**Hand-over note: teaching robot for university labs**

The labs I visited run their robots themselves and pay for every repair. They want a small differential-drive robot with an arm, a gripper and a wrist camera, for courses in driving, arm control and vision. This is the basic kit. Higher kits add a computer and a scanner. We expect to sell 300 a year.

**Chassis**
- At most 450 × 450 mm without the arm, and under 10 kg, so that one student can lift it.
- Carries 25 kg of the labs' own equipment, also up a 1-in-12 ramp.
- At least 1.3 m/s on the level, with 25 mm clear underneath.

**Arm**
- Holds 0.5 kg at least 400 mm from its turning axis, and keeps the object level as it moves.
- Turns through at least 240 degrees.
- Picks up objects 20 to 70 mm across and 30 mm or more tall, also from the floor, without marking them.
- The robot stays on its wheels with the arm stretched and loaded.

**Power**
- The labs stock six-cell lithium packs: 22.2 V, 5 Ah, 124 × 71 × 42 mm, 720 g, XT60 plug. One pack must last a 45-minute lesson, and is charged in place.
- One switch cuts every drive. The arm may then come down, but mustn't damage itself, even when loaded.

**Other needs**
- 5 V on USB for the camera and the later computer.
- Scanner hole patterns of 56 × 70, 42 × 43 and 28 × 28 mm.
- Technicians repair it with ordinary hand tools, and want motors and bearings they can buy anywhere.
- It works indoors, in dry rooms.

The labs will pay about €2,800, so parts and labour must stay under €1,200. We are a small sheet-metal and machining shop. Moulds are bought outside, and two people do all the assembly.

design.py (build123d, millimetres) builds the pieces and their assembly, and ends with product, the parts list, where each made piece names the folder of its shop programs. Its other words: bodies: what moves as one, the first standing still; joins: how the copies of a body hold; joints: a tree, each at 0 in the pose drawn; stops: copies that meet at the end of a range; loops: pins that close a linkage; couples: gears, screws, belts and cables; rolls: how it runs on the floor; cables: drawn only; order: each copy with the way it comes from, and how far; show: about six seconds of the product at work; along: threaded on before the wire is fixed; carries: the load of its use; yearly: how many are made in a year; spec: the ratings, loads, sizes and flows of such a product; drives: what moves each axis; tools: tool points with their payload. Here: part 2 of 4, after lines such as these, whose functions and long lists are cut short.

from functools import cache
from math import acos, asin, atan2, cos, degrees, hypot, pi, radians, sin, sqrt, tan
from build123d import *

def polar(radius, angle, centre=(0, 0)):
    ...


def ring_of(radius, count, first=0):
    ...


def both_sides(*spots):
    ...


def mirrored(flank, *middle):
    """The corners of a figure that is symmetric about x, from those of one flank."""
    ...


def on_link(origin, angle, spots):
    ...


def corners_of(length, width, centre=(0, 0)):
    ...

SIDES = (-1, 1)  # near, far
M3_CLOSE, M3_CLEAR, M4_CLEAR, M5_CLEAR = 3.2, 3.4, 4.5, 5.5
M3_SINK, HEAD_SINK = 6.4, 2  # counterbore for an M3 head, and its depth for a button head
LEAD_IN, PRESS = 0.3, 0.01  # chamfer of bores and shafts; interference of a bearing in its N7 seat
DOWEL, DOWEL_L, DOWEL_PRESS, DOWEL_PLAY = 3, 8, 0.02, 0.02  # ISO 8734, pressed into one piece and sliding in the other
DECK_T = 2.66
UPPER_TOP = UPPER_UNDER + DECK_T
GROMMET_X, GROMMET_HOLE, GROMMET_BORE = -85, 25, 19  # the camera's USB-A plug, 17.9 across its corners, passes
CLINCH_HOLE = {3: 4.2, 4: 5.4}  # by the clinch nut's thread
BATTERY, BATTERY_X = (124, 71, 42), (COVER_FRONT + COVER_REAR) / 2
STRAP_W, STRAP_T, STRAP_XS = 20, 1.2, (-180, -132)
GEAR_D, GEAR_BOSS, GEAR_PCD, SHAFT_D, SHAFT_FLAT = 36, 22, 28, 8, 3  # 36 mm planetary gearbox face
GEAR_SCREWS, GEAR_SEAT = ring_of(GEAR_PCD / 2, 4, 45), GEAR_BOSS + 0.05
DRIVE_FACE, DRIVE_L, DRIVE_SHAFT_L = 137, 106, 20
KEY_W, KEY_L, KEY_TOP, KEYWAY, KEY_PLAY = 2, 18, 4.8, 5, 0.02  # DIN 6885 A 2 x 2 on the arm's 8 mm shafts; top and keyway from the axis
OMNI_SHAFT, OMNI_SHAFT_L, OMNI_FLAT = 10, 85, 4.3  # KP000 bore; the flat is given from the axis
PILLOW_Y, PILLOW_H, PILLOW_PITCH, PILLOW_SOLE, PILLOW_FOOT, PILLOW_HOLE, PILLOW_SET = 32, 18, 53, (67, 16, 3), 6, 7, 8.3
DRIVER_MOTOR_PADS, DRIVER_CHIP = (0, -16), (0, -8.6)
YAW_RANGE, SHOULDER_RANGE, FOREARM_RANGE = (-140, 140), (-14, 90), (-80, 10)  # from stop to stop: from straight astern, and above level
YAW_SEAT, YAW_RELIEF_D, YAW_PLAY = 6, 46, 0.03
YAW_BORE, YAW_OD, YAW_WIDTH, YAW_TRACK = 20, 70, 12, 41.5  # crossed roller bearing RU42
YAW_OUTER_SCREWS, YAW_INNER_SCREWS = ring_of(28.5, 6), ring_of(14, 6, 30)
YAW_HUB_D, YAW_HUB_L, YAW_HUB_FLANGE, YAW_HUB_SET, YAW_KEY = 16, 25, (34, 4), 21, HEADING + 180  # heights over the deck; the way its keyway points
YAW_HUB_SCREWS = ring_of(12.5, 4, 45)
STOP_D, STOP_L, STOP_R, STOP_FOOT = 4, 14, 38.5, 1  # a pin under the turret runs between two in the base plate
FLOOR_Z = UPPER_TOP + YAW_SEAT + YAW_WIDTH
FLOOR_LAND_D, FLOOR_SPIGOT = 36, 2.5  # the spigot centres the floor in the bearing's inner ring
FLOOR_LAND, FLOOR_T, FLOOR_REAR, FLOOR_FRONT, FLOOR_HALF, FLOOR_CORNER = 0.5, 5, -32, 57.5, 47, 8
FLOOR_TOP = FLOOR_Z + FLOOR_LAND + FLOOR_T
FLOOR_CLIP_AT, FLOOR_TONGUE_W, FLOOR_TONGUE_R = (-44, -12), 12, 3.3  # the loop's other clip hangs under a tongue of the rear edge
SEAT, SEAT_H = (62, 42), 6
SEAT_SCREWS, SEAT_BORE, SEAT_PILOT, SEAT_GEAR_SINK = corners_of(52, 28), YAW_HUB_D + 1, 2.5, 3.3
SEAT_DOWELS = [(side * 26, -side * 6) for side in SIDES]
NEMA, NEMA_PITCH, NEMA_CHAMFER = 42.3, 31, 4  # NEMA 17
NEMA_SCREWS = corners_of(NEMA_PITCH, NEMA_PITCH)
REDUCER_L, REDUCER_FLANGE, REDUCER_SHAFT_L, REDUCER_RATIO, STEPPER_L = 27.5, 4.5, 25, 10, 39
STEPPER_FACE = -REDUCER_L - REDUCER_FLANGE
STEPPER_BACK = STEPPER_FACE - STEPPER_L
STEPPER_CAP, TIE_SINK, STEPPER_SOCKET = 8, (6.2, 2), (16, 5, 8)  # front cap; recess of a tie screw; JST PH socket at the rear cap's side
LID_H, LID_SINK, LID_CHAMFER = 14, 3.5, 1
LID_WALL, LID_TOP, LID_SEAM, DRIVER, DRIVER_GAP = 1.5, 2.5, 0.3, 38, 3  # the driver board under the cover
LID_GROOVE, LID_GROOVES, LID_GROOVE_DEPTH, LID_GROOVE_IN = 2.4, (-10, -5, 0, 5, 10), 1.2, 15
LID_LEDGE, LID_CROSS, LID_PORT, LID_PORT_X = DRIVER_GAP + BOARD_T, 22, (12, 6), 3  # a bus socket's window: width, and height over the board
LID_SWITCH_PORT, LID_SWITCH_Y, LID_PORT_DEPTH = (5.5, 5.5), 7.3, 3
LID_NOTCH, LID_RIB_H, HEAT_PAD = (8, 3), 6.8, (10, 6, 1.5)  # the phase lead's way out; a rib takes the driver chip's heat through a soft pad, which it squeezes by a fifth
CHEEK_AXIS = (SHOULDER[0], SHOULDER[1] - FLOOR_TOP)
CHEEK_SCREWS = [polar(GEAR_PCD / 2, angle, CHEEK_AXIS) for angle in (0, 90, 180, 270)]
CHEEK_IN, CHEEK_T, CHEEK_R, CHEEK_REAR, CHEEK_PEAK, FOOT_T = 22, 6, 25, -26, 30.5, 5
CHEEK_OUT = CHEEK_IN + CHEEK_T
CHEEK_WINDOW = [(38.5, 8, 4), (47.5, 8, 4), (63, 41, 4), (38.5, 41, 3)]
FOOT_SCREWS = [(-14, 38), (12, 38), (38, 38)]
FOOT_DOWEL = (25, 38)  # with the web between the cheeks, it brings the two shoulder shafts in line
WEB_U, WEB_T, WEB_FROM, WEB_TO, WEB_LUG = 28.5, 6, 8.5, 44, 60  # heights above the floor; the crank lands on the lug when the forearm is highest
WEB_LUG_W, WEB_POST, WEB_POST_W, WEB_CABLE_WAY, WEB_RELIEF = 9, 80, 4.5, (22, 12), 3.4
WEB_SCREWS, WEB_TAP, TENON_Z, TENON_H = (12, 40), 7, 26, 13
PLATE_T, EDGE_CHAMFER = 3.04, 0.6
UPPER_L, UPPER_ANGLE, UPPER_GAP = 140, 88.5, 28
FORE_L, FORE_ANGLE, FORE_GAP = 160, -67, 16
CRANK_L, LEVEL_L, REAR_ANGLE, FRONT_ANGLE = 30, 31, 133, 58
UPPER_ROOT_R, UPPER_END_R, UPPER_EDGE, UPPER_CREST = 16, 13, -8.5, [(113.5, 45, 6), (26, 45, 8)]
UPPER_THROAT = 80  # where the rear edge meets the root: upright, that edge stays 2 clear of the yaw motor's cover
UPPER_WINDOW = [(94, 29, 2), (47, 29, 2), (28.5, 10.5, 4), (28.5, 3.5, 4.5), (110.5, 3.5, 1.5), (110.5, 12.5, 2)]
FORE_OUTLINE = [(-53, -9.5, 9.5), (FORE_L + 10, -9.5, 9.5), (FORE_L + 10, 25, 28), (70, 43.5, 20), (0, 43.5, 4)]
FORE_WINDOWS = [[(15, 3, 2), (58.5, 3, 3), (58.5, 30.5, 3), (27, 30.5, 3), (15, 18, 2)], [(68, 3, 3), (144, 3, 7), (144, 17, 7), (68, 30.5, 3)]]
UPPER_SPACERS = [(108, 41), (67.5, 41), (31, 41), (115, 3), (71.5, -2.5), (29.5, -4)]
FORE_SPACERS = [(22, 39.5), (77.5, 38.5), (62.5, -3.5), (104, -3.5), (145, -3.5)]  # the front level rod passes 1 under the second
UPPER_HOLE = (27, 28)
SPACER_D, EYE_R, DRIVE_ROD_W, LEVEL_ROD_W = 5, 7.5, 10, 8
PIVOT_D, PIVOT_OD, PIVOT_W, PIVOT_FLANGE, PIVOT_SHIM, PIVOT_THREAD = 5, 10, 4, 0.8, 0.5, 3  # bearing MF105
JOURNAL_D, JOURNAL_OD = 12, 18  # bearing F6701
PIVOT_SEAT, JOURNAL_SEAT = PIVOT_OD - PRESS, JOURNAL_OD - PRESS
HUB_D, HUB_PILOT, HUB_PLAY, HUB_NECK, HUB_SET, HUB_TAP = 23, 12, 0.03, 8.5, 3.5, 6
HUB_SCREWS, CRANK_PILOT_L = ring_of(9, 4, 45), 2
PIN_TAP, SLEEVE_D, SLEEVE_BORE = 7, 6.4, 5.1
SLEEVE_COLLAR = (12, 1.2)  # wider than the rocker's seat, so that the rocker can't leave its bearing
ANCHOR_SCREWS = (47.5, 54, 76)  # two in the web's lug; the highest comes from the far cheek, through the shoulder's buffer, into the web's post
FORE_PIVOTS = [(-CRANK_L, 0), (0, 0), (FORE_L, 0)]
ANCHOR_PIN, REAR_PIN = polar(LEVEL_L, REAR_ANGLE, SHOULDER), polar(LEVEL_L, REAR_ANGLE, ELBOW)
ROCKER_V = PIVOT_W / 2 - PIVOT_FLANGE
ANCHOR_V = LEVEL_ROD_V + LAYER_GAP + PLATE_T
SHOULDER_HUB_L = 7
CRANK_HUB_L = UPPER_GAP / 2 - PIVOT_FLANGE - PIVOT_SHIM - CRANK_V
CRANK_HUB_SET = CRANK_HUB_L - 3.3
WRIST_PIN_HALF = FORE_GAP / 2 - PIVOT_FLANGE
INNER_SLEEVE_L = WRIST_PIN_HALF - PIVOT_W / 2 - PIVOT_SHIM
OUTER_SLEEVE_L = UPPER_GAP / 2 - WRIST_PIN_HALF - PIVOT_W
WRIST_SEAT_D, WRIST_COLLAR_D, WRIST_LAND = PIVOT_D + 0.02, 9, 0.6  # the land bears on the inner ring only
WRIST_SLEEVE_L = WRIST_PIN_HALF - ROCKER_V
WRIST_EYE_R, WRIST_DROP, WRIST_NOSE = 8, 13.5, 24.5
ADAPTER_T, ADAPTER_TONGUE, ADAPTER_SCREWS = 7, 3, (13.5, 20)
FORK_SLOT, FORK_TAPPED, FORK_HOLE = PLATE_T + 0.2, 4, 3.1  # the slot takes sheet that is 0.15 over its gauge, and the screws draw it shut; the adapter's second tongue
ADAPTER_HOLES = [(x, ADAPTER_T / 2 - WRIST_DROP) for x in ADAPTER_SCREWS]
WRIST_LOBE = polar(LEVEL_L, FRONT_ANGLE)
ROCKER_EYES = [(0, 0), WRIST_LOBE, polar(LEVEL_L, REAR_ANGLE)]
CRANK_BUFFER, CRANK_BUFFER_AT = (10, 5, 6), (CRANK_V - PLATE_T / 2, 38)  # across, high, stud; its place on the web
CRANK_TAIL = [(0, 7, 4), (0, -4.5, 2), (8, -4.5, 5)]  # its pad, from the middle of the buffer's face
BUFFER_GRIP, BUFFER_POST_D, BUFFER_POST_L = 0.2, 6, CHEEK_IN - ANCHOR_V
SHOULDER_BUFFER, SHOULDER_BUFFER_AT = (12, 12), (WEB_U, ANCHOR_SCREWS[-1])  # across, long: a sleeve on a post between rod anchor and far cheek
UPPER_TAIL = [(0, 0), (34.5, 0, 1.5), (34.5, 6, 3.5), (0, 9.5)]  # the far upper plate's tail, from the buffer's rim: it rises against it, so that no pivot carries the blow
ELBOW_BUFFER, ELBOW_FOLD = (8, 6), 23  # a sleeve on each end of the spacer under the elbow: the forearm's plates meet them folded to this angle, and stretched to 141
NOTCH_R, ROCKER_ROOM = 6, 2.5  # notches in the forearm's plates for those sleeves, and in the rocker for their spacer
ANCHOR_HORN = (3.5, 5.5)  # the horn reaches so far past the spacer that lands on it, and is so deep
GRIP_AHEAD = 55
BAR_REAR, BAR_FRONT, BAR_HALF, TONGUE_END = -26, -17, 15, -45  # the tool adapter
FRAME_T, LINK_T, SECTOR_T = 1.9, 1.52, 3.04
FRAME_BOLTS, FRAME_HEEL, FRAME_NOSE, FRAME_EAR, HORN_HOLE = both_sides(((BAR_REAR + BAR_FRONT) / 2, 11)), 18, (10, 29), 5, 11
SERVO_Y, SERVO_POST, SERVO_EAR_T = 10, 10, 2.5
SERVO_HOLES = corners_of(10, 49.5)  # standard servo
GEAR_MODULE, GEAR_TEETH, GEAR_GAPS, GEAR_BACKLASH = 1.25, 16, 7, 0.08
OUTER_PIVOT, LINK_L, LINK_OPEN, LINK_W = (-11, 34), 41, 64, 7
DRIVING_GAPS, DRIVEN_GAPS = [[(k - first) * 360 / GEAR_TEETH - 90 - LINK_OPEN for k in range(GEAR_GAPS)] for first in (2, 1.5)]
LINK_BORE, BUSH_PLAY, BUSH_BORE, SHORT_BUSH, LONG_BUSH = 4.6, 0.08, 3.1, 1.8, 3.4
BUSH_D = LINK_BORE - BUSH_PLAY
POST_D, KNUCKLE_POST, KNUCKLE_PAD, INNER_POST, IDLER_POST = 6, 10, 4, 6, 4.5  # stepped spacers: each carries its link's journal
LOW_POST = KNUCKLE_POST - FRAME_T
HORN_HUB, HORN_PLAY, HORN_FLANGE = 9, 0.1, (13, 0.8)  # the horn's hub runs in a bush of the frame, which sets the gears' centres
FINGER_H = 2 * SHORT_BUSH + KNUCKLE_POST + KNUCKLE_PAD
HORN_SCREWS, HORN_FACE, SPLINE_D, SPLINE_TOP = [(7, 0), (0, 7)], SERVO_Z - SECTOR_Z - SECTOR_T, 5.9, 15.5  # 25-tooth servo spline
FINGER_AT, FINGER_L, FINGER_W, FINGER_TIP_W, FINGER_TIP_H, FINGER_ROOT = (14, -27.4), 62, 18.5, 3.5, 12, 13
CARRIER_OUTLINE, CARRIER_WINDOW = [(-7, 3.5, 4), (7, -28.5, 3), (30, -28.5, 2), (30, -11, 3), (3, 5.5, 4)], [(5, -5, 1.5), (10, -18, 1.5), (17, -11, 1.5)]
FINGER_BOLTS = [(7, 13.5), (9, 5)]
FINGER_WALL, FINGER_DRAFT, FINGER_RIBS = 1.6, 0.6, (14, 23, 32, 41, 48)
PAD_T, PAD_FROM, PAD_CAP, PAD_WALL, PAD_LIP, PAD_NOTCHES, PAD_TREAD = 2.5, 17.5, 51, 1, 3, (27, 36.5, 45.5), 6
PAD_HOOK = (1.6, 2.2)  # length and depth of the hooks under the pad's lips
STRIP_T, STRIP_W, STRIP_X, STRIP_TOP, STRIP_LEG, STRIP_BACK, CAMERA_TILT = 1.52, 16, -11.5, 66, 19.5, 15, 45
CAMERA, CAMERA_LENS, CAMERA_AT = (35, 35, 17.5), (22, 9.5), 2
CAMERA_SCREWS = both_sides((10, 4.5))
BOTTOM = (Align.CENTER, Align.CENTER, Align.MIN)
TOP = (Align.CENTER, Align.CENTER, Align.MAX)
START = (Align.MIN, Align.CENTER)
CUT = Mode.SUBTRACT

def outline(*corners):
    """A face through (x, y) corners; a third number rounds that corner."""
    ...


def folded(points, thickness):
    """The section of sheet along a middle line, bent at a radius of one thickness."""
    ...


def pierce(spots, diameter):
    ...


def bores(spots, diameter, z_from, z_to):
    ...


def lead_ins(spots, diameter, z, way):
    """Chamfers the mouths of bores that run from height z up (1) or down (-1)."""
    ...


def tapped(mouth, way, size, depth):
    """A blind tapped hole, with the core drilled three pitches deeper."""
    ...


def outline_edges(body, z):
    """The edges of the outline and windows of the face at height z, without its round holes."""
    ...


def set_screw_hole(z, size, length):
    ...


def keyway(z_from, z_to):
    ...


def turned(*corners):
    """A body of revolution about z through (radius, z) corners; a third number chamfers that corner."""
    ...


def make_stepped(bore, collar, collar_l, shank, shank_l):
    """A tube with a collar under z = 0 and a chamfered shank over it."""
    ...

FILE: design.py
def make_yaw_hub():
    """Its flange is screwed under the base plate, z = 0. The keyed shaft slides in to its own depth, and is locked last."""
    flange, flange_t = YAW_HUB_FLANGE
    with BuildPart() as hub:
        add(turned((SHAFT_D / 2, -flange_t), (flange / 2, -flange_t, 0.5), (flange / 2, 0, 0.5), (YAW_HUB_D / 2, 0), (YAW_HUB_D / 2, YAW_HUB_L, 0.5), (SHAFT_D / 2, YAW_HUB_L, LEAD_IN)))
        bores(YAW_HUB_SCREWS, M3_CLEAR, -flange_t, 0)
        keyway(-flange_t, YAW_HUB_L)
        set_screw_hole(YAW_HUB_SET, 3, YAW_HUB_D)
    return hub.part


FLOOR_KEY_WAY = (FLOOR_REAR, 0, UPPER_TOP + YAW_HUB_SET - FLOOR_Z)


def make_turret_floor():
    top = FLOOR_LAND + FLOOR_T
    with BuildPart() as floor:
        with BuildSketch(Plane.XY.offset(FLOOR_LAND)) as plan:
            with Locations((FLOOR_REAR, 0)):
                RectangleRounded(FLOOR_FRONT - FLOOR_REAR, 2 * FLOOR_HALF, FLOOR_CORNER, align=START)
            SlotCenterPoint((FLOOR_REAR, FLOOR_CLIP_AT[1]), FLOOR_CLIP_AT, FLOOR_TONGUE_W)
            fillet(plan.vertices().sort_by_distance((FLOOR_REAR, FLOOR_CLIP_AT[1], 0))[:2], FLOOR_TONGUE_R)
            pierce([FLOOR_CLIP_AT], M3_CLEAR)
            pierce(SEAT_SCREWS + both_sides(*FOOT_SCREWS), 3)
            pierce(SEAT_DOWELS + both_sides(FOOT_DOWEL), DOWEL - DOWEL_PRESS)
            pierce([(STOP_R, 0)], STOP_D - DOWEL_PRESS)
        extrude(amount=FLOOR_T)
        Cylinder(FLOOR_LAND_D / 2, FLOOR_LAND, align=BOTTOM)  # bears on the inner ring only
        Cylinder((YAW_BORE - YAW_PLAY) / 2, FLOOR_SPIGOT, align=TOP)
        chamfer(floor.edges().sort_by(Axis.Z)[0], LEAD_IN)
        bores([(0, 0)], SEAT_BORE, -FLOOR_SPIGOT, top)
        bores(YAW_INNER_SCREWS, M3_CLEAR, 0, top)
        bores(YAW_INNER_SCREWS, M3_SINK, top - HEAD_SINK, top)
        with Locations(Plane(FLOOR_KEY_WAY, z_dir=(1, 0, 0))):  # the yaw hub's set screw is reached from the rear edge
            Cylinder(M3_CLEAR / 2, -FLOOR_REAR, align=BOTTOM, mode=CUT)
    return floor.part


def make_motor_seat():
    with BuildPart() as seat:
        with BuildSketch():
            RectangleRounded(*SEAT, 4)
            pierce(SEAT_SCREWS + GEAR_SCREWS, M3_CLEAR)
            pierce(SEAT_DOWELS, DOWEL + DOWEL_PLAY)
            Circle(SEAT_BORE / 2, mode=CUT)
        extrude(amount=SEAT_H)
        bores([(0, 0)], GEAR_SEAT, SEAT_H - SEAT_PILOT, SEAT_H)
        lead_ins([(0, 0)], GEAR_SEAT, SEAT_H, -1)
        bores(SEAT_SCREWS, M3_SINK, SEAT_H - HEAD_SINK, SEAT_H)
        bores(GEAR_SCREWS, M3_SINK, 0, SEAT_GEAR_SINK)
    return seat.part


def cheek_outline():
    axis = CHEEK_AXIS
    knee, top = (FLOOR_FRONT, 15), axis[1] + CHEEK_R
    reach = hypot(knee[0] - axis[0], knee[1] - axis[1])
    touch = polar(CHEEK_R, degrees(atan2(knee[1] - axis[1], knee[0] - axis[0]) + acos(CHEEK_R / reach)), axis)
    with BuildSketch() as cheek:
        add(outline((CHEEK_REAR, 0), (FLOOR_FRONT, 0), (*knee, 8), touch, axis, (axis[0], top), (CHEEK_PEAK, top, 2), (CHEEK_REAR, FOOT_T)))
        with Locations(axis):
            Circle(CHEEK_R)
            Circle(GEAR_SEAT / 2, mode=CUT)
        pierce(CHEEK_SCREWS, M3_CLEAR)
        add(outline(*CHEEK_WINDOW), mode=CUT)
        with Locations((WEB_U, TENON_Z)):
            RectangleRounded(WEB_T + 0.2, TENON_H + 3, 1.5, mode=CUT)
        pierce([(WEB_U, z) for z in WEB_SCREWS], M3_CLEAR)
    return cheek.sketch


def make_near_cheek():
    """Its inner face lies on z = 0, its foot on y = 0."""
    foot = FLOOR_HALF - CHEEK_IN
    with BuildPart() as cheek:
        extrude(cheek_outline(), amount=CHEEK_T)
        with BuildSketch(Plane.XZ):
            add(outline((CHEEK_REAR, 0), (FLOOR_FRONT, 0), (FLOOR_FRONT, foot, FLOOR_CORNER), (CHEEK_REAR, foot, FLOOR_CORNER)))
            pierce([(u, v - CHEEK_IN) for u, v in FOOT_SCREWS], M3_CLEAR)
            pierce([(FOOT_DOWEL[0], FOOT_DOWEL[1] - CHEEK_IN)], DOWEL + DOWEL_PLAY)
        extrude(amount=-FOOT_T)
        bores([(WEB_U, z) for z in WEB_SCREWS], M3_SINK, CHEEK_T - HEAD_SINK, CHEEK_T)
        lead_ins([CHEEK_AXIS], GEAR_SEAT, CHEEK_T, -1)
    return cheek.part


def make_far_cheek():
    with BuildPart() as cheek:
        add(mirror(make_near_cheek(), Plane.YZ, mode=Mode.PRIVATE))
        post = [(-SHOULDER_BUFFER_AT[0], SHOULDER_BUFFER_AT[1])]
        bores(post, M3_CLEAR, 0, CHEEK_T)
        bores(post, M3_SINK, CHEEK_T - HEAD_SINK, CHEEK_T)
    return cheek.part


def web_blank():
    """x runs across the turret, y up from its floor."""
    lug = ANCHOR_V - PLATE_T
    with BuildSketch() as blank:
        add(outline((-CHEEK_IN, WEB_FROM), (CHEEK_IN, WEB_FROM), (CHEEK_IN, WEB_TO - 1), (lug, WEB_TO - 1), (lug, WEB_POST), (lug - WEB_POST_W, WEB_POST), (lug - WEB_POST_W, WEB_LUG, WEB_RELIEF / 2),
                    (lug - WEB_LUG_W, WEB_LUG, 0.5), (lug - WEB_LUG_W, WEB_TO, 3), (-CHEEK_IN, WEB_TO)))
        with Locations((0, TENON_Z)):
            Rectangle(2 * CHEEK_OUT, TENON_H)
    return blank.sketch


def make_cross_web():
    lug = ANCHOR_V - PLATE_T
    with BuildPart() as web:
        with BuildSketch():
            add(web_blank())
            with Locations(*[(side * (CHEEK_IN + 1.1), TENON_Z + way * (TENON_H / 2 + 1.1)) for side in SIDES for way in SIDES], (lug + 1.1, WEB_TO + 0.1)):
                Circle(WEB_RELIEF / 2, mode=CUT)  # the cutter's reliefs
            with Locations((0, TENON_Z - 4)):
                SlotOverall(*WEB_CABLE_WAY, mode=CUT)
            pierce([CRANK_BUFFER_AT], 3)
        extrude(amount=WEB_T / 2, both=True)
        for z in WEB_SCREWS:
            for side in SIDES:
                tapped((side * CHEEK_IN, z, 0), (-side, 0, 0), 3, WEB_TAP)
        for z in ANCHOR_SCREWS:  # through lug and post
            tapped((lug, z, 0), (-1, 0, 0), 3, WEB_LUG_W)
    return web.part


def upper_tail():
    """Its face lies on the shoulder's buffer when the upper arm is lowest."""
    toward = degrees(atan2(SHOULDER_BUFFER_AT[1] - CHEEK_AXIS[1], SHOULDER_BUFFER_AT[0] - CHEEK_AXIS[0]))
    with BuildSketch() as tail:
        with Locations(Rot(0, 0, toward - SHOULDER_RANGE[0]) * Pos(0, SHOULDER_BUFFER[0] / 2)):
            add(outline(*UPPER_TAIL))
    return tail.sketch


def make_upper_arm_plate(pilot, driven, outer_face):
    """x runs from the shoulder to the elbow."""
    with BuildPart() as plate:
        with BuildSketch() as blank:
            add(outline((0, UPPER_EDGE), (UPPER_L, UPPER_EDGE), polar(UPPER_END_R, 45, (UPPER_L, 0)), *UPPER_CREST, polar(UPPER_ROOT_R, UPPER_THROAT)))
            Circle(UPPER_ROOT_R)
            with Locations((UPPER_L, 0)):
                Circle(UPPER_END_R)
            if not driven:
                add(upper_tail())
            fillet(blank.vertices().filter_by(lambda v: abs(v.Y - UPPER_EDGE) < 0.01 and v.X > 0 or abs(hypot(v.X, v.Y) - UPPER_ROOT_R) < 0.01), 8)
            add(outline(*UPPER_WINDOW), mode=CUT)
            pierce([*UPPER_SPACERS, (UPPER_L, 0)], M3_CLOSE)
            pierce([UPPER_HOLE], 2.7)
            Circle(pilot / 2, mode=CUT)
            if driven:
                pierce(HUB_SCREWS, M3_CLEAR)
        extrude(amount=PLATE_T)
        chamfer(outline_edges(plate, outer_face), EDGE_CHAMFER)
        lead_ins([(0, 0)], pilot, PLATE_T - outer_face, 1 if outer_face else -1)
    return plate.part


def make_near_upper_plate():
    return make_upper_arm_plate(HUB_PILOT, True, PLATE_T)


def make_far_upper_plate():
    return make_upper_arm_plate(JOURNAL_SEAT, False, 0)


def elbow_spacer(turn):
    """The spacer under the elbow, from the elbow, with the upper arm turned by that angle."""
    x, y = UPPER_SPACERS[3]
    return on_link((0, 0), turn, [(x - UPPER_L, y)])[0]


def make_forearm_plate():
    """x runs from the elbow to the wrist."""
    with BuildPart() as plate:
        with BuildSketch():
            add(outline(*FORE_OUTLINE))
            pierce([polar(NOTCH_R - ELBOW_BUFFER[0] / 2, -90, elbow_spacer(180 - ELBOW_FOLD))], 2 * NOTCH_R)
            for window in FORE_WINDOWS:
                add(outline(*window), mode=CUT)
            pierce(FORE_PIVOTS, PIVOT_SEAT)
            pierce(FORE_SPACERS, M3_CLOSE)
        extrude(amount=PLATE_T)
        chamfer(outline_edges(plate, 0) + outline_edges(plate, PLATE_T), EDGE_CHAMFER)
        lead_ins(FORE_PIVOTS, PIVOT_SEAT, 0, 1)
        lead_ins(FORE_PIVOTS, PIVOT_SEAT, PLATE_T, -1)
    return plate.part


def make_rod(length, width, first_eye):
    with BuildPart() as rod:
        with BuildSketch() as blank:
            Rectangle(length, width, align=START)
            with Locations((0, 0), (length, 0)):
                Circle(EYE_R)
            fillet(blank.vertices().filter_by(lambda v: abs(abs(v.Y) - width / 2) < 0.01), 5)
            pierce([(0, 0)], first_eye)
            pierce([(length, 0)], PIVOT_THREAD)
        extrude(amount=PLATE_T)
        if first_eye == PIVOT_SEAT:
            lead_ins([(0, 0)], PIVOT_SEAT, PLATE_T, -1)
    return rod.part


def make_drive_rod():
    return make_rod(UPPER_L, DRIVE_ROD_W, PIVOT_SEAT)


def make_rear_level_rod():
    return make_rod(UPPER_L, LEVEL_ROD_W, PIVOT_THREAD)


def make_front_level_rod():
    return make_rod(FORE_L, LEVEL_ROD_W, PIVOT_THREAD)


def make_crank():
    """x runs to the drive rod's pivot. Its tail lies on the web's buffer when the forearm is lowest."""
    boss = HUB_D / 2 + 1
    face = (WEB_U + WEB_T / 2 + CRANK_BUFFER[1] - CHEEK_AXIS[0], CRANK_BUFFER_AT[1] - CHEEK_AXIS[1])
    with BuildPart() as crank:
        with BuildSketch():
            flank = degrees(acos((boss - EYE_R) / CRANK_L))
            Circle(boss)
            with Locations((CRANK_L, 0)):
                Circle(EYE_R)
            Polygon(polar(boss, flank), polar(boss, -flank), polar(EYE_R, -flank, (CRANK_L, 0)), polar(EYE_R, flank, (CRANK_L, 0)), align=None)
            with Locations(Rot(0, 0, -FOREARM_RANGE[0] - 180)):
                add(outline(polar(boss, -30), (0, 0), polar(boss, 190), *[(face[0] + x, face[1] + z, r) for x, z, r in CRANK_TAIL]))
            Circle(HUB_PILOT / 2, mode=CUT)
            pierce(HUB_SCREWS, M3_CLEAR)
            pierce([(CRANK_L, 0)], PIVOT_THREAD)
        extrude(amount=PLATE_T)
        lead_ins([(0, 0)], HUB_PILOT, 0, 1)
    return crank.part


def hull_of(spots, radius):
    """The rounded outline round a convex figure."""
    with BuildSketch() as hull:
        Polygon(*spots, align=None)
        offset(amount=radius)
    return hull.sketch


def make_rocker():
    """The notch keeps it off the spacer under the elbow, however hard the upper arm lands."""
    u, z = elbow_spacer(SHOULDER_RANGE[0])
    notch = polar(NOTCH_R - SPACER_D / 2 - ROCKER_ROOM, degrees(atan2(z, u)) + 90, (u, z))
    with BuildPart() as rocker:
        with BuildSketch():
            add(hull_of(ROCKER_EYES, EYE_R))
            pierce([notch], 2 * NOTCH_R)
            pierce(ROCKER_EYES, PIVOT_SEAT)
        extrude(amount=PLATE_T)
        lead_ins(ROCKER_EYES[:1], PIVOT_SEAT, 0, 1)
        lead_ins(ROCKER_EYES[1:], PIVOT_SEAT, PLATE_T, -1)
    return rocker.part


def make_rod_anchor():
    """Holds the rear level rod's lower end; its origin is that pivot. A spacer of the upper arm lands on its horn when that stands upright."""
    screws = [(WEB_U - ANCHOR_PIN[0], FLOOR_TOP + z - ANCHOR_PIN[1]) for z in ANCHOR_SCREWS]
    x, low = screws[0]
    [(u, z)] = on_link(polar(-LEVEL_L, REAR_ANGLE), SHOULDER_RANGE[1], UPPER_SPACERS[2:3])
    tip, top = u - ANCHOR_HORN[0], z - SPACER_D / 2
    horn = [(0, top), (tip, top, 1), (tip, top - ANCHOR_HORN[1], 2), (x - 5, top - ANCHOR_HORN[1] - 2, 3)]
    with BuildPart() as anchor:
        with BuildSketch():
            add(outline((x - 5, low - 3.8, 2), (x + 5, low - 3.8, 2), (x + 5, low + 12, 10), polar(EYE_R, -20), (0, 0), *horn))
            Circle(EYE_R)
            pierce([(0, 0)], PIVOT_SEAT)
            pierce(screws, M3_CLEAR)
        extrude(amount=PLATE_T)
        lead_ins([(0, 0)], PIVOT_SEAT, 0, 1)
    return anchor.part


def make_wrist_plate():
    lobe, eye = WRIST_LOBE, WRIST_EYE_R
    with BuildPart() as plate:
        with BuildSketch():
            add(outline((WRIST_NOSE, -WRIST_DROP, 1), (WRIST_NOSE, lobe[1]), lobe, polar(eye, FRONT_ANGLE + 90, lobe), polar(eye, FRONT_ANGLE + 90), (0, 0), polar(eye, 235), (5, -WRIST_DROP, 4)))
            with Locations((0, 0), lobe):
                Circle(eye)
            pierce([lobe], PIVOT_SEAT)
            pierce([(0, 0)], WRIST_SEAT_D)
            pierce(ADAPTER_HOLES, FORK_HOLE)
        extrude(amount=PLATE_T)
        lead_ins([lobe], PIVOT_SEAT, PLATE_T, -1)
        lead_ins([(0, 0)], WRIST_SEAT_D, PLATE_T, -1)
    return plate.part


def make_shoulder_hub():
    """Its flange bears on the plate at z = 0; the pilot points to +z, to the motor."""
    pilot = (HUB_PILOT - HUB_PLAY) / 2
    with BuildPart() as hub:
        add(turned((SHAFT_D / 2, -SHOULDER_HUB_L), (HUB_D / 2, -SHOULDER_HUB_L, LEAD_IN), (HUB_D / 2, 0, LEAD_IN), (pilot, 0), (pilot, HUB_NECK, 0.5), (SHAFT_D / 2, HUB_NECK, LEAD_IN)))
        bores(HUB_SCREWS, 3, -SHOULDER_HUB_L, 0)
        keyway(-SHOULDER_HUB_L, HUB_NECK)
        set_screw_hole(-HUB_SET, 4, HUB_D)
    return hub.part


def make_crank_hub():
    """The crank lies under z = 0; the journal points to +z, to the motor."""
    pilot, journal, land = (HUB_PILOT - HUB_PLAY) / 2, (JOURNAL_D + PRESS) / 2, CRANK_HUB_L + PIVOT_SHIM
    end = land + PIVOT_SHIM + HUB_NECK
    with BuildPart() as hub:
        add(turned((SHAFT_D / 2, -CRANK_PILOT_L), (pilot, -CRANK_PILOT_L, LEAD_IN), (pilot, 0), (HUB_D / 2, 0, LEAD_IN), (HUB_D / 2, CRANK_HUB_L, LEAD_IN), (6.8, CRANK_HUB_L), (6.8, land),
                   (journal, land), (journal, end, 0.5), (SHAFT_D / 2, end, LEAD_IN)))
        for x, y in HUB_SCREWS:
            tapped((x, y, 0), (0, 0, 1), 3, HUB_TAP)
        keyway(-CRANK_PILOT_L, end)
        set_screw_hole(CRANK_HUB_SET, 4, HUB_D)
    return hub.part


def make_elbow_pin():
    half = UPPER_GAP / 2
    with BuildPart() as pin:
        add(turned((0, -half), (PIVOT_D / 2, -half, LEAD_IN), (PIVOT_D / 2, half, LEAD_IN), (0, half)))
        for side in SIDES:
            tapped((0, 0, side * half), (0, 0, -side), 3, PIN_TAP)
    return pin.part


def make_wrist_pin():
    """z runs across the arm; the far screw clamps bearing, sleeve and wrist plate against the collar."""
    half, face, land = WRIST_PIN_HALF + PIVOT_W - 0.1, ROCKER_V - PLATE_T, WRIST_LAND - WRIST_PIN_HALF
    with BuildPart() as pin:
        add(turned((0, -half), (PIVOT_D / 2, -half, LEAD_IN), (PIVOT_D / 2, -WRIST_PIN_HALF), (SLEEVE_D / 2, -WRIST_PIN_HALF), (SLEEVE_D / 2, land), (WRIST_COLLAR_D / 2, land, LEAD_IN),
                   (WRIST_COLLAR_D / 2, face), (PIVOT_D / 2, face), (PIVOT_D / 2, half, LEAD_IN), (0, half)))
        for side in SIDES:
            tapped((0, 0, side * half), (0, 0, -side), 3, PIN_TAP)
    return pin.part


def make_wrist_sleeve():
    land = WRIST_SLEEVE_L - WRIST_LAND
    with BuildPart() as sleeve:
        add(turned((SLEEVE_BORE / 2, 0), (WRIST_COLLAR_D / 2, 0), (WRIST_COLLAR_D / 2, land, LEAD_IN), (SLEEVE_D / 2, land), (SLEEVE_D / 2, WRIST_SLEEVE_L), (SLEEVE_BORE / 2, WRIST_SLEEVE_L)))
    return sleeve.part


def make_tube(outside, bore, length):
    with BuildPart() as tube:
        with BuildSketch():
            Circle(outside / 2)
            Circle(bore / 2, mode=CUT)
        extrude(amount=length)
    return tube.part


def make_inner_sleeve():
    return make_stepped(SLEEVE_BORE, *SLEEVE_COLLAR, SLEEVE_D, INNER_SLEEVE_L - SLEEVE_COLLAR[1])


def make_outer_sleeve():
    return make_tube(SLEEVE_D, SLEEVE_BORE, OUTER_SLEEVE_L)


def make_buffer_post():
    return make_tube(BUFFER_POST_D, M3_CLOSE, BUFFER_POST_L)


def nema_square(size, corner):
    with BuildSketch() as square:
        Rectangle(size, size)
        chamfer(square.vertices(), corner)
    return square.sketch


def cover_room():
    with BuildSketch() as room:
        RectangleRounded(NEMA - 2 * LID_WALL, NEMA - 2 * LID_WALL, 3.5)
    return room.sketch


def cover_cross(rib=True):
    """The room over the driver board, between the four screw bosses and round the rib."""
    with BuildSketch() as cross:
        Rectangle(NEMA - 2 * LID_WALL, LID_CROSS)
        Rectangle(LID_CROSS, NEMA - 2 * LID_WALL)
        if rib:
            with Locations((DRIVER_CHIP[0], DRIVER_CHIP[1] + HEAT_PAD[1] / 2)):
                Rectangle(HEAT_PAD[0], NEMA, align=(Align.CENTER, Align.MAX), mode=CUT)
        fillet(cross.vertices(), 2.6)
    return cross.sketch


def cover_ports(side):
    """The window for one bus socket; on one side, that of the set-up switch beside it."""
    with BuildSketch(Plane.YZ.offset(side * NEMA / 2)) as ports:
        with Locations((-side * LID_PORT_X, LID_LEDGE + LID_PORT[1])):  # open down to the skirt's edge, so that the cover drops over the board's tongue
            RectangleRounded(LID_PORT[0], 2 * LID_PORT[1], 1.5, align=(Align.CENTER, Align.MAX))
        if side > 0:
            with Locations((LID_SWITCH_Y, LID_LEDGE + LID_SWITCH_PORT[1] / 2 - 0.3)):
                RectangleRounded(*LID_SWITCH_PORT, 1.5)
    return ports.sketch

def make_motor_cover():
    """It presses the driver board onto its spacers; its skirt stays a seam's width off the stepper's back, z = 0."""
    with BuildPart() as cover:
        extrude(Plane.XY.offset(LID_SEAM) * nema_square(NEMA, NEMA_CHAMFER - 1), amount=LID_H - LID_SEAM)
        chamfer(outline_edges(cover, LID_H), LID_CHAMFER)
        extrude(cover_room(), amount=LID_LEDGE, mode=CUT)
        extrude(cover_cross(rib=False), amount=LID_RIB_H, mode=CUT)
        extrude(cover_cross(), amount=LID_H - LID_TOP, mode=CUT)
        with Locations((0, -NEMA / 2, 0)):
            Box(LID_NOTCH[0], 4 * LID_WALL, LID_NOTCH[1], align=BOTTOM, mode=CUT)
        with BuildSketch(Plane.XY.offset(LID_H)):  # cooling grooves
            with Locations(*[(0, y) for y in LID_GROOVES]):
                Rectangle(NEMA, LID_GROOVE)
            with Locations(*both_sides(*[(x, NEMA / 2) for x in LID_GROOVES])):
                SlotCenterToCenter(NEMA - 2 * LID_GROOVE_IN, LID_GROOVE, rotation=90)
        extrude(amount=-LID_GROOVE_DEPTH, mode=CUT)
        bores(NEMA_SCREWS, M3_CLEAR, 0, LID_H)
        bores(NEMA_SCREWS, M3_SINK, LID_H - LID_SINK, LID_H)
        for side in SIDES:
            extrude(cover_ports(side), amount=-side * LID_PORT_DEPTH, mode=CUT)
    return cover.part


# ---------------------------------------------------------------- gripper


FORK_NEAR, FORK_FAR = ROCKER_V - PLATE_T - ADAPTER_TONGUE, ROCKER_V - PLATE_T + FORK_SLOT + FORK_TAPPED


def adapter_blank():
    bar = [(x, side * BAR_HALF, 1.5) for x, side in ((BAR_REAR, -1), (BAR_FRONT, -1), (BAR_FRONT, 1), (BAR_REAR, 1))]
    return outline((TONGUE_END, FORK_NEAR, 1), (BAR_REAR, FORK_NEAR, 2), *bar, (BAR_REAR, FORK_FAR, 2), (TONGUE_END, FORK_FAR, 1))


def fork_slot():
    """It runs on to the bar, so that the screws can draw the tongues together."""
    with BuildSketch() as slot:
        with Locations((TONGUE_END - FORK_SLOT, FORK_NEAR + ADAPTER_TONGUE + FORK_SLOT / 2)):
            SlotOverall(BAR_REAR - TONGUE_END + FORK_SLOT, FORK_SLOT, align=START)
    return slot.sketch


def make_tool_adapter():
    """In the gripper's frame: a cross bar, and a fork that is clamped over the wrist plate."""
    with BuildPart() as adapter:
        with BuildSketch():
            add(adapter_blank())
            add(fork_slot(), mode=CUT)
            pierce(FRAME_BOLTS, M3_CLEAR)
        extrude(amount=ADAPTER_T)
        with Locations(*[Plane((x - GRIP_AHEAD, FORK_NEAR, ADAPTER_T / 2), z_dir=(0, 1, 0)) for x in ADAPTER_SCREWS]):
            Cylinder(M3_CLOSE / 2, ADAPTER_TONGUE + 1, align=BOTTOM, mode=CUT)
            Cylinder(1.5, FORK_FAR - FORK_NEAR, align=BOTTOM, mode=CUT)
    return adapter.part


STRIP_KNEE = polar(STRIP_LEG, 90 + CAMERA_TILT, (STRIP_X, STRIP_TOP))
STRIP_BACK_PLANE = Plane((STRIP_KNEE[0], 0, STRIP_KNEE[1]), x_dir=(cos(radians(CAMERA_TILT)), 0, sin(radians(CAMERA_TILT))), z_dir=(sin(radians(CAMERA_TILT)), 0, -cos(radians(CAMERA_TILT))))


def make_camera_bracket():
    foot = ADAPTER_T + STRIP_T / 2
    with BuildPart() as bracket:
        with BuildSketch(Plane.XZ):
            add(folded([(BAR_REAR, foot), (STRIP_X, foot), (STRIP_X, STRIP_TOP), STRIP_KNEE, polar(STRIP_BACK, CAMERA_TILT, STRIP_KNEE)], STRIP_T))
        extrude(amount=STRIP_W / 2, both=True)
        with BuildSketch(Plane.XY.offset(ADAPTER_T)):
            with Locations((FRAME_BOLTS[0][0], 0)):
                RectangleRounded(BAR_FRONT - BAR_REAR, 2 * BAR_HALF, 1.5)
        extrude(amount=STRIP_T)
        bores(FRAME_BOLTS, M3_CLEAR, ADAPTER_T, ADAPTER_T + STRIP_T)
        with BuildSketch(STRIP_BACK_PLANE):
            with Locations(*CAMERA_SCREWS):
                Circle(1.45)
        extrude(amount=STRIP_T, both=True, mode=CUT)
    return bracket.part


def make_gripper_frame():
    x, y = OUTER_PIVOT
    half = [(BAR_REAR, FRAME_HEEL, 2), (x - FRAME_EAR, FRAME_HEEL + 4, 4), (x - FRAME_EAR, y + FRAME_EAR, 4.5), (x + FRAME_EAR, y + FRAME_EAR, 4.5), (*FRAME_NOSE, 4)]
    with BuildPart() as frame:
        with BuildSketch():
            add(outline(*mirrored(half)))
            pierce(FRAME_BOLTS + SERVO_HOLES, M3_CLEAR)
            pierce([*both_sides(OUTER_PIVOT), (0, -SERVO_Y)], BUSH_BORE)
            pierce([(0, SERVO_Y)], HORN_HOLE)
        extrude(amount=-FRAME_T)
    return frame.part


def make_horn_bush():
    return make_stepped(HORN_HUB + HORN_PLAY, *HORN_FLANGE, HORN_HOLE + 3 * PRESS, FRAME_T)


def make_outer_link():
    with BuildPart() as link:
        with BuildSketch():
            with Locations((LINK_L / 2, 0)):
                SlotCenterToCenter(LINK_L, LINK_W + 0.6)
            pierce([(0, 0), (LINK_L, 0)], LINK_BORE)
        extrude(amount=LINK_T)
    return link.part


def tooth_gap():
    """One gap between involute teeth, about +x, with a full round root."""
    pitch = GEAR_MODULE * GEAR_TEETH / 2
    base, tip = pitch * cos(radians(20)), pitch + GEAR_MODULE

    def flank(radius, side):
        roll = acos(base / radius)
        half = pi / (2 * GEAR_TEETH) + GEAR_BACKLASH / (2 * pitch) + tan(roll) - roll - (tan(radians(20)) - radians(20))
        return polar(radius, side * degrees(half))

    with BuildSketch() as gap:
        with BuildLine():
            for side in SIDES:
                ThreePointArc(flank(base, side), flank(pitch + 0.2, side), flank(tip + 0.1, side))
            ThreePointArc(flank(base, -1), (pitch - 1.25 * GEAR_MODULE, 0), flank(base, 1))
            Polyline(flank(tip + 0.1, -1), (tip + 2, -2.3), (tip + 2, 2.3), flank(tip + 0.1, 1))
        make_face()
    return gap.sketch


def toothed_link_blank():
    with BuildSketch() as blank:
        Circle(GEAR_MODULE * (GEAR_TEETH / 2 + 1))
        with Locations((LINK_L / 2, 0)):
            SlotCenterToCenter(LINK_L, LINK_W + 1)
        fillet(blank.vertices().filter_by(lambda v: abs(abs(v.Y) - (LINK_W + 1) / 2) < 0.01 and v.X < LINK_L / 2), 3.5)
    return blank.sketch


def make_toothed_link(gaps, on_horn):
    """The inner link of the far finger; the near one lies the other way up."""
    with BuildPart() as link:
        with BuildSketch():
            add(toothed_link_blank())
            with Locations(*[Rot(0, 0, angle) for angle in gaps]):
                add(tooth_gap(), mode=CUT)
            pierce([(LINK_L, 0)], LINK_BORE)
            pierce([(0, 0)], M3_SINK if on_horn else LINK_BORE)
            if on_horn:
                pierce(HORN_SCREWS, M3_CLOSE)
        extrude(amount=SECTOR_T)
    return link.part


def make_driving_link():
    return make_toothed_link(DRIVING_GAPS, True)


def make_driven_link():
    return make_toothed_link(DRIVEN_GAPS, False)


def make_finger_carrier():
    """Its origin is the outer knuckle of the far finger."""
    inner = (-OUTER_PIVOT[0], SERVO_Y - OUTER_PIVOT[1])
    with BuildPart() as carrier:
        with BuildSketch():
            add(outline(*CARRIER_OUTLINE))
            add(outline(*CARRIER_WINDOW), mode=CUT)
            pierce([(0, 0), inner, *[(FINGER_AT[0] + x, FINGER_AT[1] + y) for x, y in FINGER_BOLTS]], BUSH_BORE)
        extrude(amount=LINK_T)
    return carrier.part


def make_short_bush():
    return make_tube(BUSH_D, BUSH_BORE, SHORT_BUSH)


def make_hinge_spacer():
    return make_stepped(BUSH_BORE, POST_D, LOW_POST, BUSH_D, SHORT_BUSH)


def make_knuckle_spacer():
    return make_stepped(BUSH_BORE, POST_D, KNUCKLE_POST, BUSH_D, SHORT_BUSH)


def make_knuckle_pad():
    return make_stepped(BUSH_BORE, POST_D, KNUCKLE_PAD, BUSH_D, SHORT_BUSH)


def make_inner_spacer():
    return make_stepped(BUSH_BORE, POST_D, INNER_POST, BUSH_D, LONG_BUSH)


def make_idler_spacer():
    return make_stepped(BUSH_BORE, POST_D, IDLER_POST, BUSH_D, LONG_BUSH)


def make_finger_sleeve():
    """The carriers are bolted tight on it, not on the soft finger."""
    return make_tube(BUSH_D, BUSH_BORE, FINGER_H)


def finger_width(x):
    return FINGER_W - (FINGER_W - FINGER_TIP_W) * (x - FINGER_ROOT) / (FINGER_L - FINGER_ROOT)


def finger_height(x):
    return FINGER_H - (FINGER_H - FINGER_TIP_H) * (x - FINGER_ROOT) / (FINGER_L - FINGER_ROOT)


def finger_body():
    """The finger's outside: it grips along y = 0, and has draft both ways from z = 0."""
    with BuildPart() as body:
        with BuildSketch():
            add(outline((0.5, FINGER_W), (3, 0), (FINGER_L, 0), (FINGER_L, FINGER_TIP_W), (FINGER_ROOT, FINGER_W)))
        extrude(amount=FINGER_H / 2, taper=FINGER_DRAFT)
        with BuildSketch(Plane.XZ):
            Polygon((FINGER_ROOT, FINGER_H / 2), (FINGER_L, FINGER_TIP_H / 2), (FINGER_L, FINGER_H / 2), align=None)
        extrude(amount=-FINGER_W, mode=CUT)
        mirror(about=Plane.XY)
    return body.part


def make_finger():
    """Polyurethane of 98 Shore A."""
    wall = FINGER_WALL
    with BuildPart() as finger:
        add(finger_body())
        with BuildSketch() as cells:  # ribs between two skins: the finger curls round what it presses on
            for a, b in zip(FINGER_RIBS, FINGER_RIBS[1:]):
                add(outline((a, wall), (b - wall, wall), (b - wall, finger_width(b - wall) - wall), (a, finger_width(a) - wall)))
        for side in SIDES:
            extrude(cells.sketch, amount=side * FINGER_H / 2, taper=-FINGER_DRAFT, mode=CUT)
        bores(FINGER_BOLTS, LINK_BORE, -FINGER_H / 2, FINGER_H / 2)
    return finger.part


def make_finger_pad():
    """Silicone facing, with a cap over the finger's tip, and lips over its edges that hook into its first three cells."""
    end = FINGER_L + PAD_WALL + 0.3
    with BuildPart() as pad:
        with BuildSketch(Plane.XY):
            Polygon((PAD_FROM, -PAD_T), (end, -PAD_T), (end, finger_width(end) + PAD_WALL), (PAD_CAP, finger_width(PAD_CAP) + PAD_WALL), (PAD_CAP, PAD_LIP), (PAD_FROM, PAD_LIP), align=None)
            with Locations(*[(x, PAD_LIP) for x in PAD_NOTCHES]):
                SlotOverall(6, 2.6, rotation=90, mode=CUT)
        extrude(amount=FINGER_H, both=True)
        with BuildSketch(Plane.XZ):
            Polygon(*[(x, side * (finger_height(x) / 2 + PAD_WALL)) for x, side in ((PAD_FROM, -1), (end, -1), (end, 1), (PAD_FROM, 1))], align=None)
        extrude(amount=FINGER_W, both=True, mode=Mode.INTERSECT)
        add(finger_body(), mode=CUT)
        length, depth = PAD_HOOK
        for rib in FINGER_RIBS[1:4]:
            x = rib - FINGER_WALL - length / 2
            with Locations(*[(x, (FINGER_WALL + PAD_LIP) / 2, side * finger_height(x) / 2) for side in SIDES]):
                Box(length, PAD_LIP - FINGER_WALL, 2 * depth)
        with BuildSketch(Plane.XZ.offset(PAD_T)):  # diamond tread
            for slant in (-45, 45):
                with Locations(*[(x, 0) for x in range(14, 70, PAD_TREAD)]):
                    Rectangle(30, 0.9, rotation=slant)
        extrude(amount=-0.4, mode=CUT)
    return pad.part


# ---------------------------------------------------------------- bought parts

SOCKET_HEAD = {3: (5.5, 2.5), 4: (7, 3), 5: (8.5, 4)}  # ISO 4762: head, key
BUTTON_HEAD = {2.5: (4.7, 1.4, 1.5), 3: (5.7, 1.65, 2), 4: (7.6, 2.2, 2.5)}  # ISO 7380: head, height, key
LOCK_NUT = {3: (5.5, 2.4, 4), 4: (7, 3.2, 5), 5: (8, 4.7, 6.2)}  # ISO 10511: flats, body, height
CLINCH_BODY = {3: (6.3, 1.5), 4: (7.9, 2)}  # across, height


def keyed(body, key, z, depth):
    with BuildPart() as screw:
        add(body)
        with BuildSketch(Plane.XY.offset(z)):
            RegularPolygon(key / 2, 6, major_radius=False)
        extrude(amount=-depth, mode=CUT)
    return screw.part


@cache
def socket_screw(d, length):
    head, key = SOCKET_HEAD[d]
    return keyed(turned((0, -length), (d / 2, -length, d / 9), (d / 2, 0), (head / 2, 0), (head / 2, d, d / 12), (0, d)), key, d, d / 2)


@cache
def button_screw(d, length):
    head, high, key = BUTTON_HEAD[d]
    return keyed(turned((0, -length), (d / 2, -length, d / 9), (d / 2, 0), (head / 2, 0), (head / 2, 0.15 * high), (0.44 * head, 0.5 * high), (0.26 * head, high), (0, high)), key, high, 0.6 * high)


@cache
def set_screw(d, length):
    return keyed(turned((0, -length), (d / 2, -length, d / 9), (d / 2, 0), (0, 0)), d / 2, 0, 0.4 * length)


def pivot_screw():
    shoulder = PIVOT_W + PIVOT_SHIM
    return keyed(turned((0, -shoulder - 3), (PIVOT_THREAD / 2, -shoulder - 3, 0.4), (PIVOT_THREAD / 2, -shoulder), (PIVOT_D / 2, -shoulder), (PIVOT_D / 2, 0), (3.8, 0), (3.8, 1, 0.3), (0, 1)), 2.5, 1, 2.2)


def hexagon(flats, bore, length):
    with BuildPart() as post:
        with BuildSketch():
            RegularPolygon(flats / 2, 6, major_radius=False)
            Circle(bore / 2, mode=CUT)
        extrude(amount=length)
    return post.part


@cache
def lock_nut(d):
    flats, body, high = LOCK_NUT[d]
    with BuildPart() as nut:
        add(hexagon(flats, d, body))
        add(turned((d / 2, body), (0.47 * flats, body), (0.4 * flats, high), (d / 2, high)))
    return nut.part


def dowel(d, length):
    return turned((0, 0), (d / 2, 0, LEAD_IN), (d / 2, length, LEAD_IN), (0, length))


def slab(length, width, height):
    with BuildPart() as block:
        Box(length, width, height, align=BOTTOM)
    return block.part


def crank_buffer():
    """It bears on z = 0, with its stud under it."""
    across, high, stud = CRANK_BUFFER
    return turned((0, -stud), (1.5, -stud, 0.3), (1.5, 0), (across / 2, 0), (across / 2, high, 0.5), (0, high))


def clinch_nut(d):
    shank, (body, high) = CLINCH_HOLE[d], CLINCH_BODY[d]
    return turned((d / 2, -0.9), (shank / 2, -0.9), (shank / 2, 0), (body / 2, 0), (body / 2, high), (d / 2, high))


def grommet():
    # Its groove is sold for a 3 mm panel, and is drawn closed on the deck
    hole, bore = GROMMET_HOLE / 2, GROMMET_BORE / 2
    return turned((bore, -1.5, 0.5), (hole + 0.9, -1.5, 0.8), (hole + 0.9, 0), (hole, 0), (hole, DECK_T), (hole + 2, DECK_T), (hole + 2, DECK_T + 1.5, 0.8), (bore, DECK_T + 1.5, 0.5))


def bearing_outer(bore, outside):
    """A flanged, shielded ball bearing: the flange bears on z = 0 and lies under it."""
    low, high, shield, r = -PIVOT_FLANGE, PIVOT_W - PIVOT_FLANGE, bore / 2 + 0.8, outside / 2
    return turned((shield, low + 0.3), (r - 0.8, low + 0.3), (r - 0.8, low), (r + 0.8, low), (r + 0.8, 0), (r, 0), (r, high, 0.15), (r - 0.8, high), (r - 0.8, high - 0.3), (shield, high - 0.3))


def bearing_inner(bore):
    return turned((bore / 2, -PIVOT_FLANGE), (bore / 2 + 0.75, -PIVOT_FLANGE), (bore / 2 + 0.75, PIVOT_W - PIVOT_FLANGE), (bore / 2, PIVOT_W - PIVOT_FLANGE))


def yaw_outer_ring():
    track, v, mid = YAW_TRACK / 2 + 0.25, 3.4, YAW_WIDTH / 2
    with BuildPart() as ring:
        add(turned((track, 0), (YAW_OD / 2, 0, 0.6), (YAW_OD / 2, YAW_WIDTH, 0.6), (track, YAW_WIDTH), (track, mid + v), (track + v, mid), (track, mid - v)))
        bores(YAW_OUTER_SCREWS, M3_CLEAR, 0, YAW_WIDTH)
        bores(YAW_OUTER_SCREWS, 6.5, YAW_WIDTH - 3.3, YAW_WIDTH)
    return ring.part


def yaw_inner_ring():
    track, v, mid = YAW_TRACK / 2, 3.4, YAW_WIDTH / 2
    with BuildPart() as ring:  # the crossed rollers are one ridge
        add(turned((YAW_BORE / 2, 0, 0.6), (track - 0.25, 0), (track - 0.25, mid - v), (track, mid - v), (track + v, mid), (track, mid + v), (track - 0.25, mid + v), (track - 0.25, YAW_WIDTH), (YAW_BORE / 2, YAW_WIDTH, 0.6)))
        bores(YAW_INNER_SCREWS, 3, 0, YAW_WIDTH)
    return ring.part


def pillow_housing():
    """The shaft runs along y; the foot stands on z = 0."""
    with BuildPart() as housing:
        with BuildSketch():
            RectangleRounded(*PILLOW_SOLE)
            pierce([(side * PILLOW_PITCH / 2, 0) for side in SIDES], PILLOW_HOLE)
        extrude(amount=PILLOW_FOOT)
        with BuildSketch(Plane.XZ):
            with Locations((0, PILLOW_H)):
                Circle(17.5)
            Polygon((-19.5, PILLOW_FOOT), (19.5, PILLOW_FOOT), (17.3, PILLOW_H + 2.5), (-17.3, PILLOW_H + 2.5), align=None)
        extrude(amount=6.5, both=True)
        for side in SIDES:  # both faces are sunk between the ribs and the ring
            with BuildSketch(Plane.XZ.offset(side * 5)):
                Polygon((-17.6, 2.5), (17.6, 2.5), (15.6, PILLOW_H - 3), (-15.6, PILLOW_H - 3), align=None)
                with Locations((0, PILLOW_H)):
                    Circle(15.3, mode=CUT)
            extrude(amount=side * PILLOW_SOLE[1], mode=CUT)
        with Locations(Plane((0, 0, PILLOW_H), z_dir=(0, 1, 0))):
            Cylinder(8.05, 16, mode=CUT)
            with Locations((0, 0, -6.5), (0, 0, 6.5)):
                Cylinder(14.5, 2, mode=CUT)
                Cylinder(11.5, 5, mode=CUT)
    return housing.part


def pillow_insert():
    with BuildPart() as ring:
        add(turned((OMNI_SHAFT / 2, -4.5), (8, -4.5), (8, 10.5, 0.4), (OMNI_SHAFT / 2, 10.5)))
        set_screw_hole(PILLOW_SET, 3, 9)
    return ring.part


def round_shaft(length, inside):
    return turned((0, -inside), (SHAFT_D / 2 - 0.01, -inside), (SHAFT_D / 2 - 0.01, length, 0.5), (0, length))


def flatted_shaft(length, flat, inside):
    with BuildPart() as shaft:
        add(round_shaft(length, inside))
        with Locations((SHAFT_FLAT, 0, length)):
            Box(2, SHAFT_D, flat, align=(Align.MIN, Align.CENTER, Align.MAX), mode=CUT)
    return shaft.part


def drive_motor_case():
    r = GEAR_D / 2
    with BuildPart() as case:
        add(turned((0, -DRIVE_L), (r, -DRIVE_L, 1), (r, 14 - DRIVE_L), (r - 0.4, 14 - DRIVE_L), (r - 0.1, 15 - DRIVE_L), (r - 0.1, -36), (r - 0.5, -35), (r, -35), (r, 0, 0.5), (GEAR_BOSS / 2, 0), (GEAR_BOSS / 2, 2),
                   (SHAFT_D / 2 + 0.03, 2), (SHAFT_D / 2 + 0.03, -12.1), (0, -12.1)))
        bores(GEAR_SCREWS, 3, -7, 0)
        with Locations((0, r, 7 - DRIVE_L)):  # the encoder's socket
            Box(20, 22, 12)
    return case.part


def reducer_housing():
    r = GEAR_D / 2
    with BuildPart() as housing:
        extrude(Plane.XY.offset(STEPPER_FACE) * nema_square(NEMA, NEMA_CHAMFER - 1), amount=REDUCER_FLANGE)
        add(turned((0, -REDUCER_L), (r, -REDUCER_L), (r, 0, 0.5), (GEAR_BOSS / 2, 0), (GEAR_BOSS / 2, 2, LEAD_IN), (0, 2)))
        bores([(0, 0)], SHAFT_D + 0.06, -12, 2)
        bores([(0, 0)], 30, STEPPER_FACE + 2.5, -12)  # the ring gear
        bores([(0, 0)], GEAR_BOSS + 0.05, STEPPER_FACE, -12)
        bores(GEAR_SCREWS, 3, -7, 0)
        bores(NEMA_SCREWS, M3_CLEAR, STEPPER_FACE, -REDUCER_L)
    return housing.part


def reducer_output():
    with BuildPart() as output:  # shaft, carrier and three planets without their teeth
        add(round_shaft(REDUCER_SHAFT_L, 13))
        with BuildSketch(Plane.YZ):  # the key, with which it is sold
            with Locations((0, REDUCER_SHAFT_L - 1.5 - KEY_L / 2)):
                SlotOverall(KEY_L, KEY_W, rotation=90)
        extrude(amount=KEY_TOP)
        with Locations((0, 0, -12.2)):
            Cylinder(14, 4.8, align=TOP)
        with Locations(*[(x, y, -17) for x, y in ring_of(8.3, 3)]):
            Cylinder(6.5, 8, align=TOP)
    return output.part


def reducer_sun():
    return turned((2.5, -29), (4, -29), (4, -25.3), (1.6, -25.3), (1.6, -17.3), (0, -17.3), (0, -26), (2.5, -26))


def stepper_stator():
    """Only its front cap is tapped; the cover's long screws take the place of its four tie screws."""
    wide, out, high = STEPPER_SOCKET
    with BuildPart() as stator:
        extrude(Plane.XY.offset(STEPPER_BACK) * nema_square(NEMA, NEMA_CHAMFER - 1), amount=9)
        extrude(Plane.XY.offset(STEPPER_BACK) * nema_square(NEMA - 0.4, NEMA_CHAMFER + 1), amount=STEPPER_L)
        extrude(Plane.XY.offset(STEPPER_FACE) * nema_square(NEMA, NEMA_CHAMFER - 1), amount=-STEPPER_CAP)
        with Locations((0, 0, STEPPER_FACE)):
            Cylinder(GEAR_BOSS / 2, 2, align=BOTTOM)
        bores([(0, 0)], 5.06, STEPPER_BACK, 0)
        bores([(0, 0)], 8, STEPPER_BACK, STEPPER_BACK + 2)
        bores([(0, 0)], 22.4, STEPPER_BACK + 7.8, STEPPER_FACE - 7.8)
        bores(NEMA_SCREWS, 3, STEPPER_FACE - STEPPER_CAP, STEPPER_FACE)
        bores(NEMA_SCREWS, M3_CLOSE, STEPPER_BACK, STEPPER_FACE - STEPPER_CAP)
        bores(NEMA_SCREWS, TIE_SINK[0], STEPPER_BACK, STEPPER_BACK + TIE_SINK[1])
        with Locations(Plane((0, NEMA / 2, STEPPER_BACK + high / 2), x_dir=(1, 0, 0), z_dir=(0, 1, 0))):  # the socket and its keying slot
            Box(wide, high, out, align=BOTTOM)
            Box(wide - 3, high - 4, out, align=BOTTOM, mode=CUT)
            Box(wide - 7, high / 2 - 1, out, align=(Align.CENTER, Align.MAX, Align.MIN), mode=CUT)
    return stator.part


def stepper_rotor():
    """A single shaft: its tail ends inside the rear bearing's hole, where the encoder's magnet is glued to it."""
    low, high = STEPPER_BACK + 8, STEPPER_FACE - 8
    return turned((0, STEPPER_BACK + 1.5), (2.5, STEPPER_BACK + 1.5), (2.5, low), (11, low), (11, high), (2.5, high), (2.5, -26), (0, -26))


def servo_case():
    """The backs of the ears lie on z = 0; the output points to +z."""
    with BuildPart() as case:
        with BuildSketch(Plane.XY.offset(-26.7)):
            with Locations((0, -SERVO_Y)):
                RectangleRounded(20, 40.4, 1.2)
        extrude(amount=36.7)
        chamfer(case.edges().group_by(Axis.Z)[0], 0.8)
        for z in (-15, 4.8):  # seams
            with BuildSketch(Plane.XY.offset(z)):
                with Locations((0, -SERVO_Y)):
                    Rectangle(21, 42)
                    RectangleRounded(19.5, 39.9, 1, mode=CUT)
            extrude(amount=0.3, mode=CUT)
        with BuildSketch():
            with Locations((0, -SERVO_Y)):
                RectangleRounded(18.5, 54.5, 1.6)
                pierce(SERVO_HOLES, 4.2)
        extrude(amount=SERVO_EAR_T)
        with Locations((0, 0, 10)):
            Cylinder(6.5, 1.6, align=BOTTOM)
        bores([(0, 0)], 6, 7.6, 11.6)
        with Locations(*[(x, y, -26.7) for x, y in corners_of(14, 34, (0, -SERVO_Y))]):  # the case's sunk screws
            Cylinder(1.8, 0.8, align=BOTTOM, mode=CUT)
            Box(2.4, 0.5, 1.5, align=BOTTOM, mode=CUT)
            Box(0.5, 2.4, 1.5, align=BOTTOM, mode=CUT)
    return case.part


def servo_output():
    return turned((0, 7.7), (SPLINE_D / 2, 7.7), (SPLINE_D / 2, SPLINE_TOP, 0.3), (1.5, SPLINE_TOP), (1.5, 9), (0, 9))


def servo_horn():
    with BuildPart() as horn:
        add(turned((SPLINE_D / 2, 12), (HORN_HUB / 2, 12, LEAD_IN), (HORN_HUB / 2, HORN_FACE - 3.5), (9.8, HORN_FACE - 3.5), (9.8, HORN_FACE), (1.6, HORN_FACE), (1.6, SPLINE_TOP), (SPLINE_D / 2, SPLINE_TOP)))
        bores([(x, -y) for x, y in HORN_SCREWS], 3, HORN_FACE - 3.5, HORN_FACE)
    return horn.part


def camera():
    """Its back lies on z = 0, and it looks along +z."""
    length, width, depth = CAMERA
    lens, reach = CAMERA_LENS
    with BuildPart() as case:
        with Locations((length / 2 + CAMERA_AT, 0, 0)):
            Box(length, width, depth, align=BOTTOM)
            fillet(case.edges().filter_by(Axis.Y), 1.4)
            with Locations(*both_sides((0, width / 2, depth / 2))):
                with GridLocations(4.5, 0, 6, 1):
                    Box(1, 1, depth - 5, mode=CUT)
            with Locations((length / 2, 0, depth / 2)):
                with GridLocations(0, 8, 1, 2):
                    Box(1, 1, depth - 7, mode=CUT)
            with Locations((0, 0, depth)):
                Cylinder(lens / 2, reach, align=BOTTOM)
            with Locations((0, 0, depth + reach)):
                Cone(4, lens / 2 - 2, 2, align=TOP, mode=CUT)
        bores(CAMERA_SCREWS, 2.5, 0, 5)
    return case.part


def battery():
    with BuildPart() as pack:
        Box(*BATTERY, align=BOTTOM)
        fillet(pack.edges().filter_by(Axis.X), 2)
    return pack.part


def strap():
    half, top = BATTERY[1] / 2, BATTERY[2]
    with BuildPart() as loop:
        with BuildSketch(Plane.YZ):
            for t, mode in ((STRAP_T, Mode.ADD), (0, CUT)):
                add(outline((-half - t, -DECK_T - t, 0.8 + t), (half + t, -DECK_T - t, 0.8 + t), (half + t, top + t, 2 + t), (-half - t, top + t, 2 + t)), mode=mode)
        extrude(amount=STRAP_W / 2, both=True)
    return loop.part
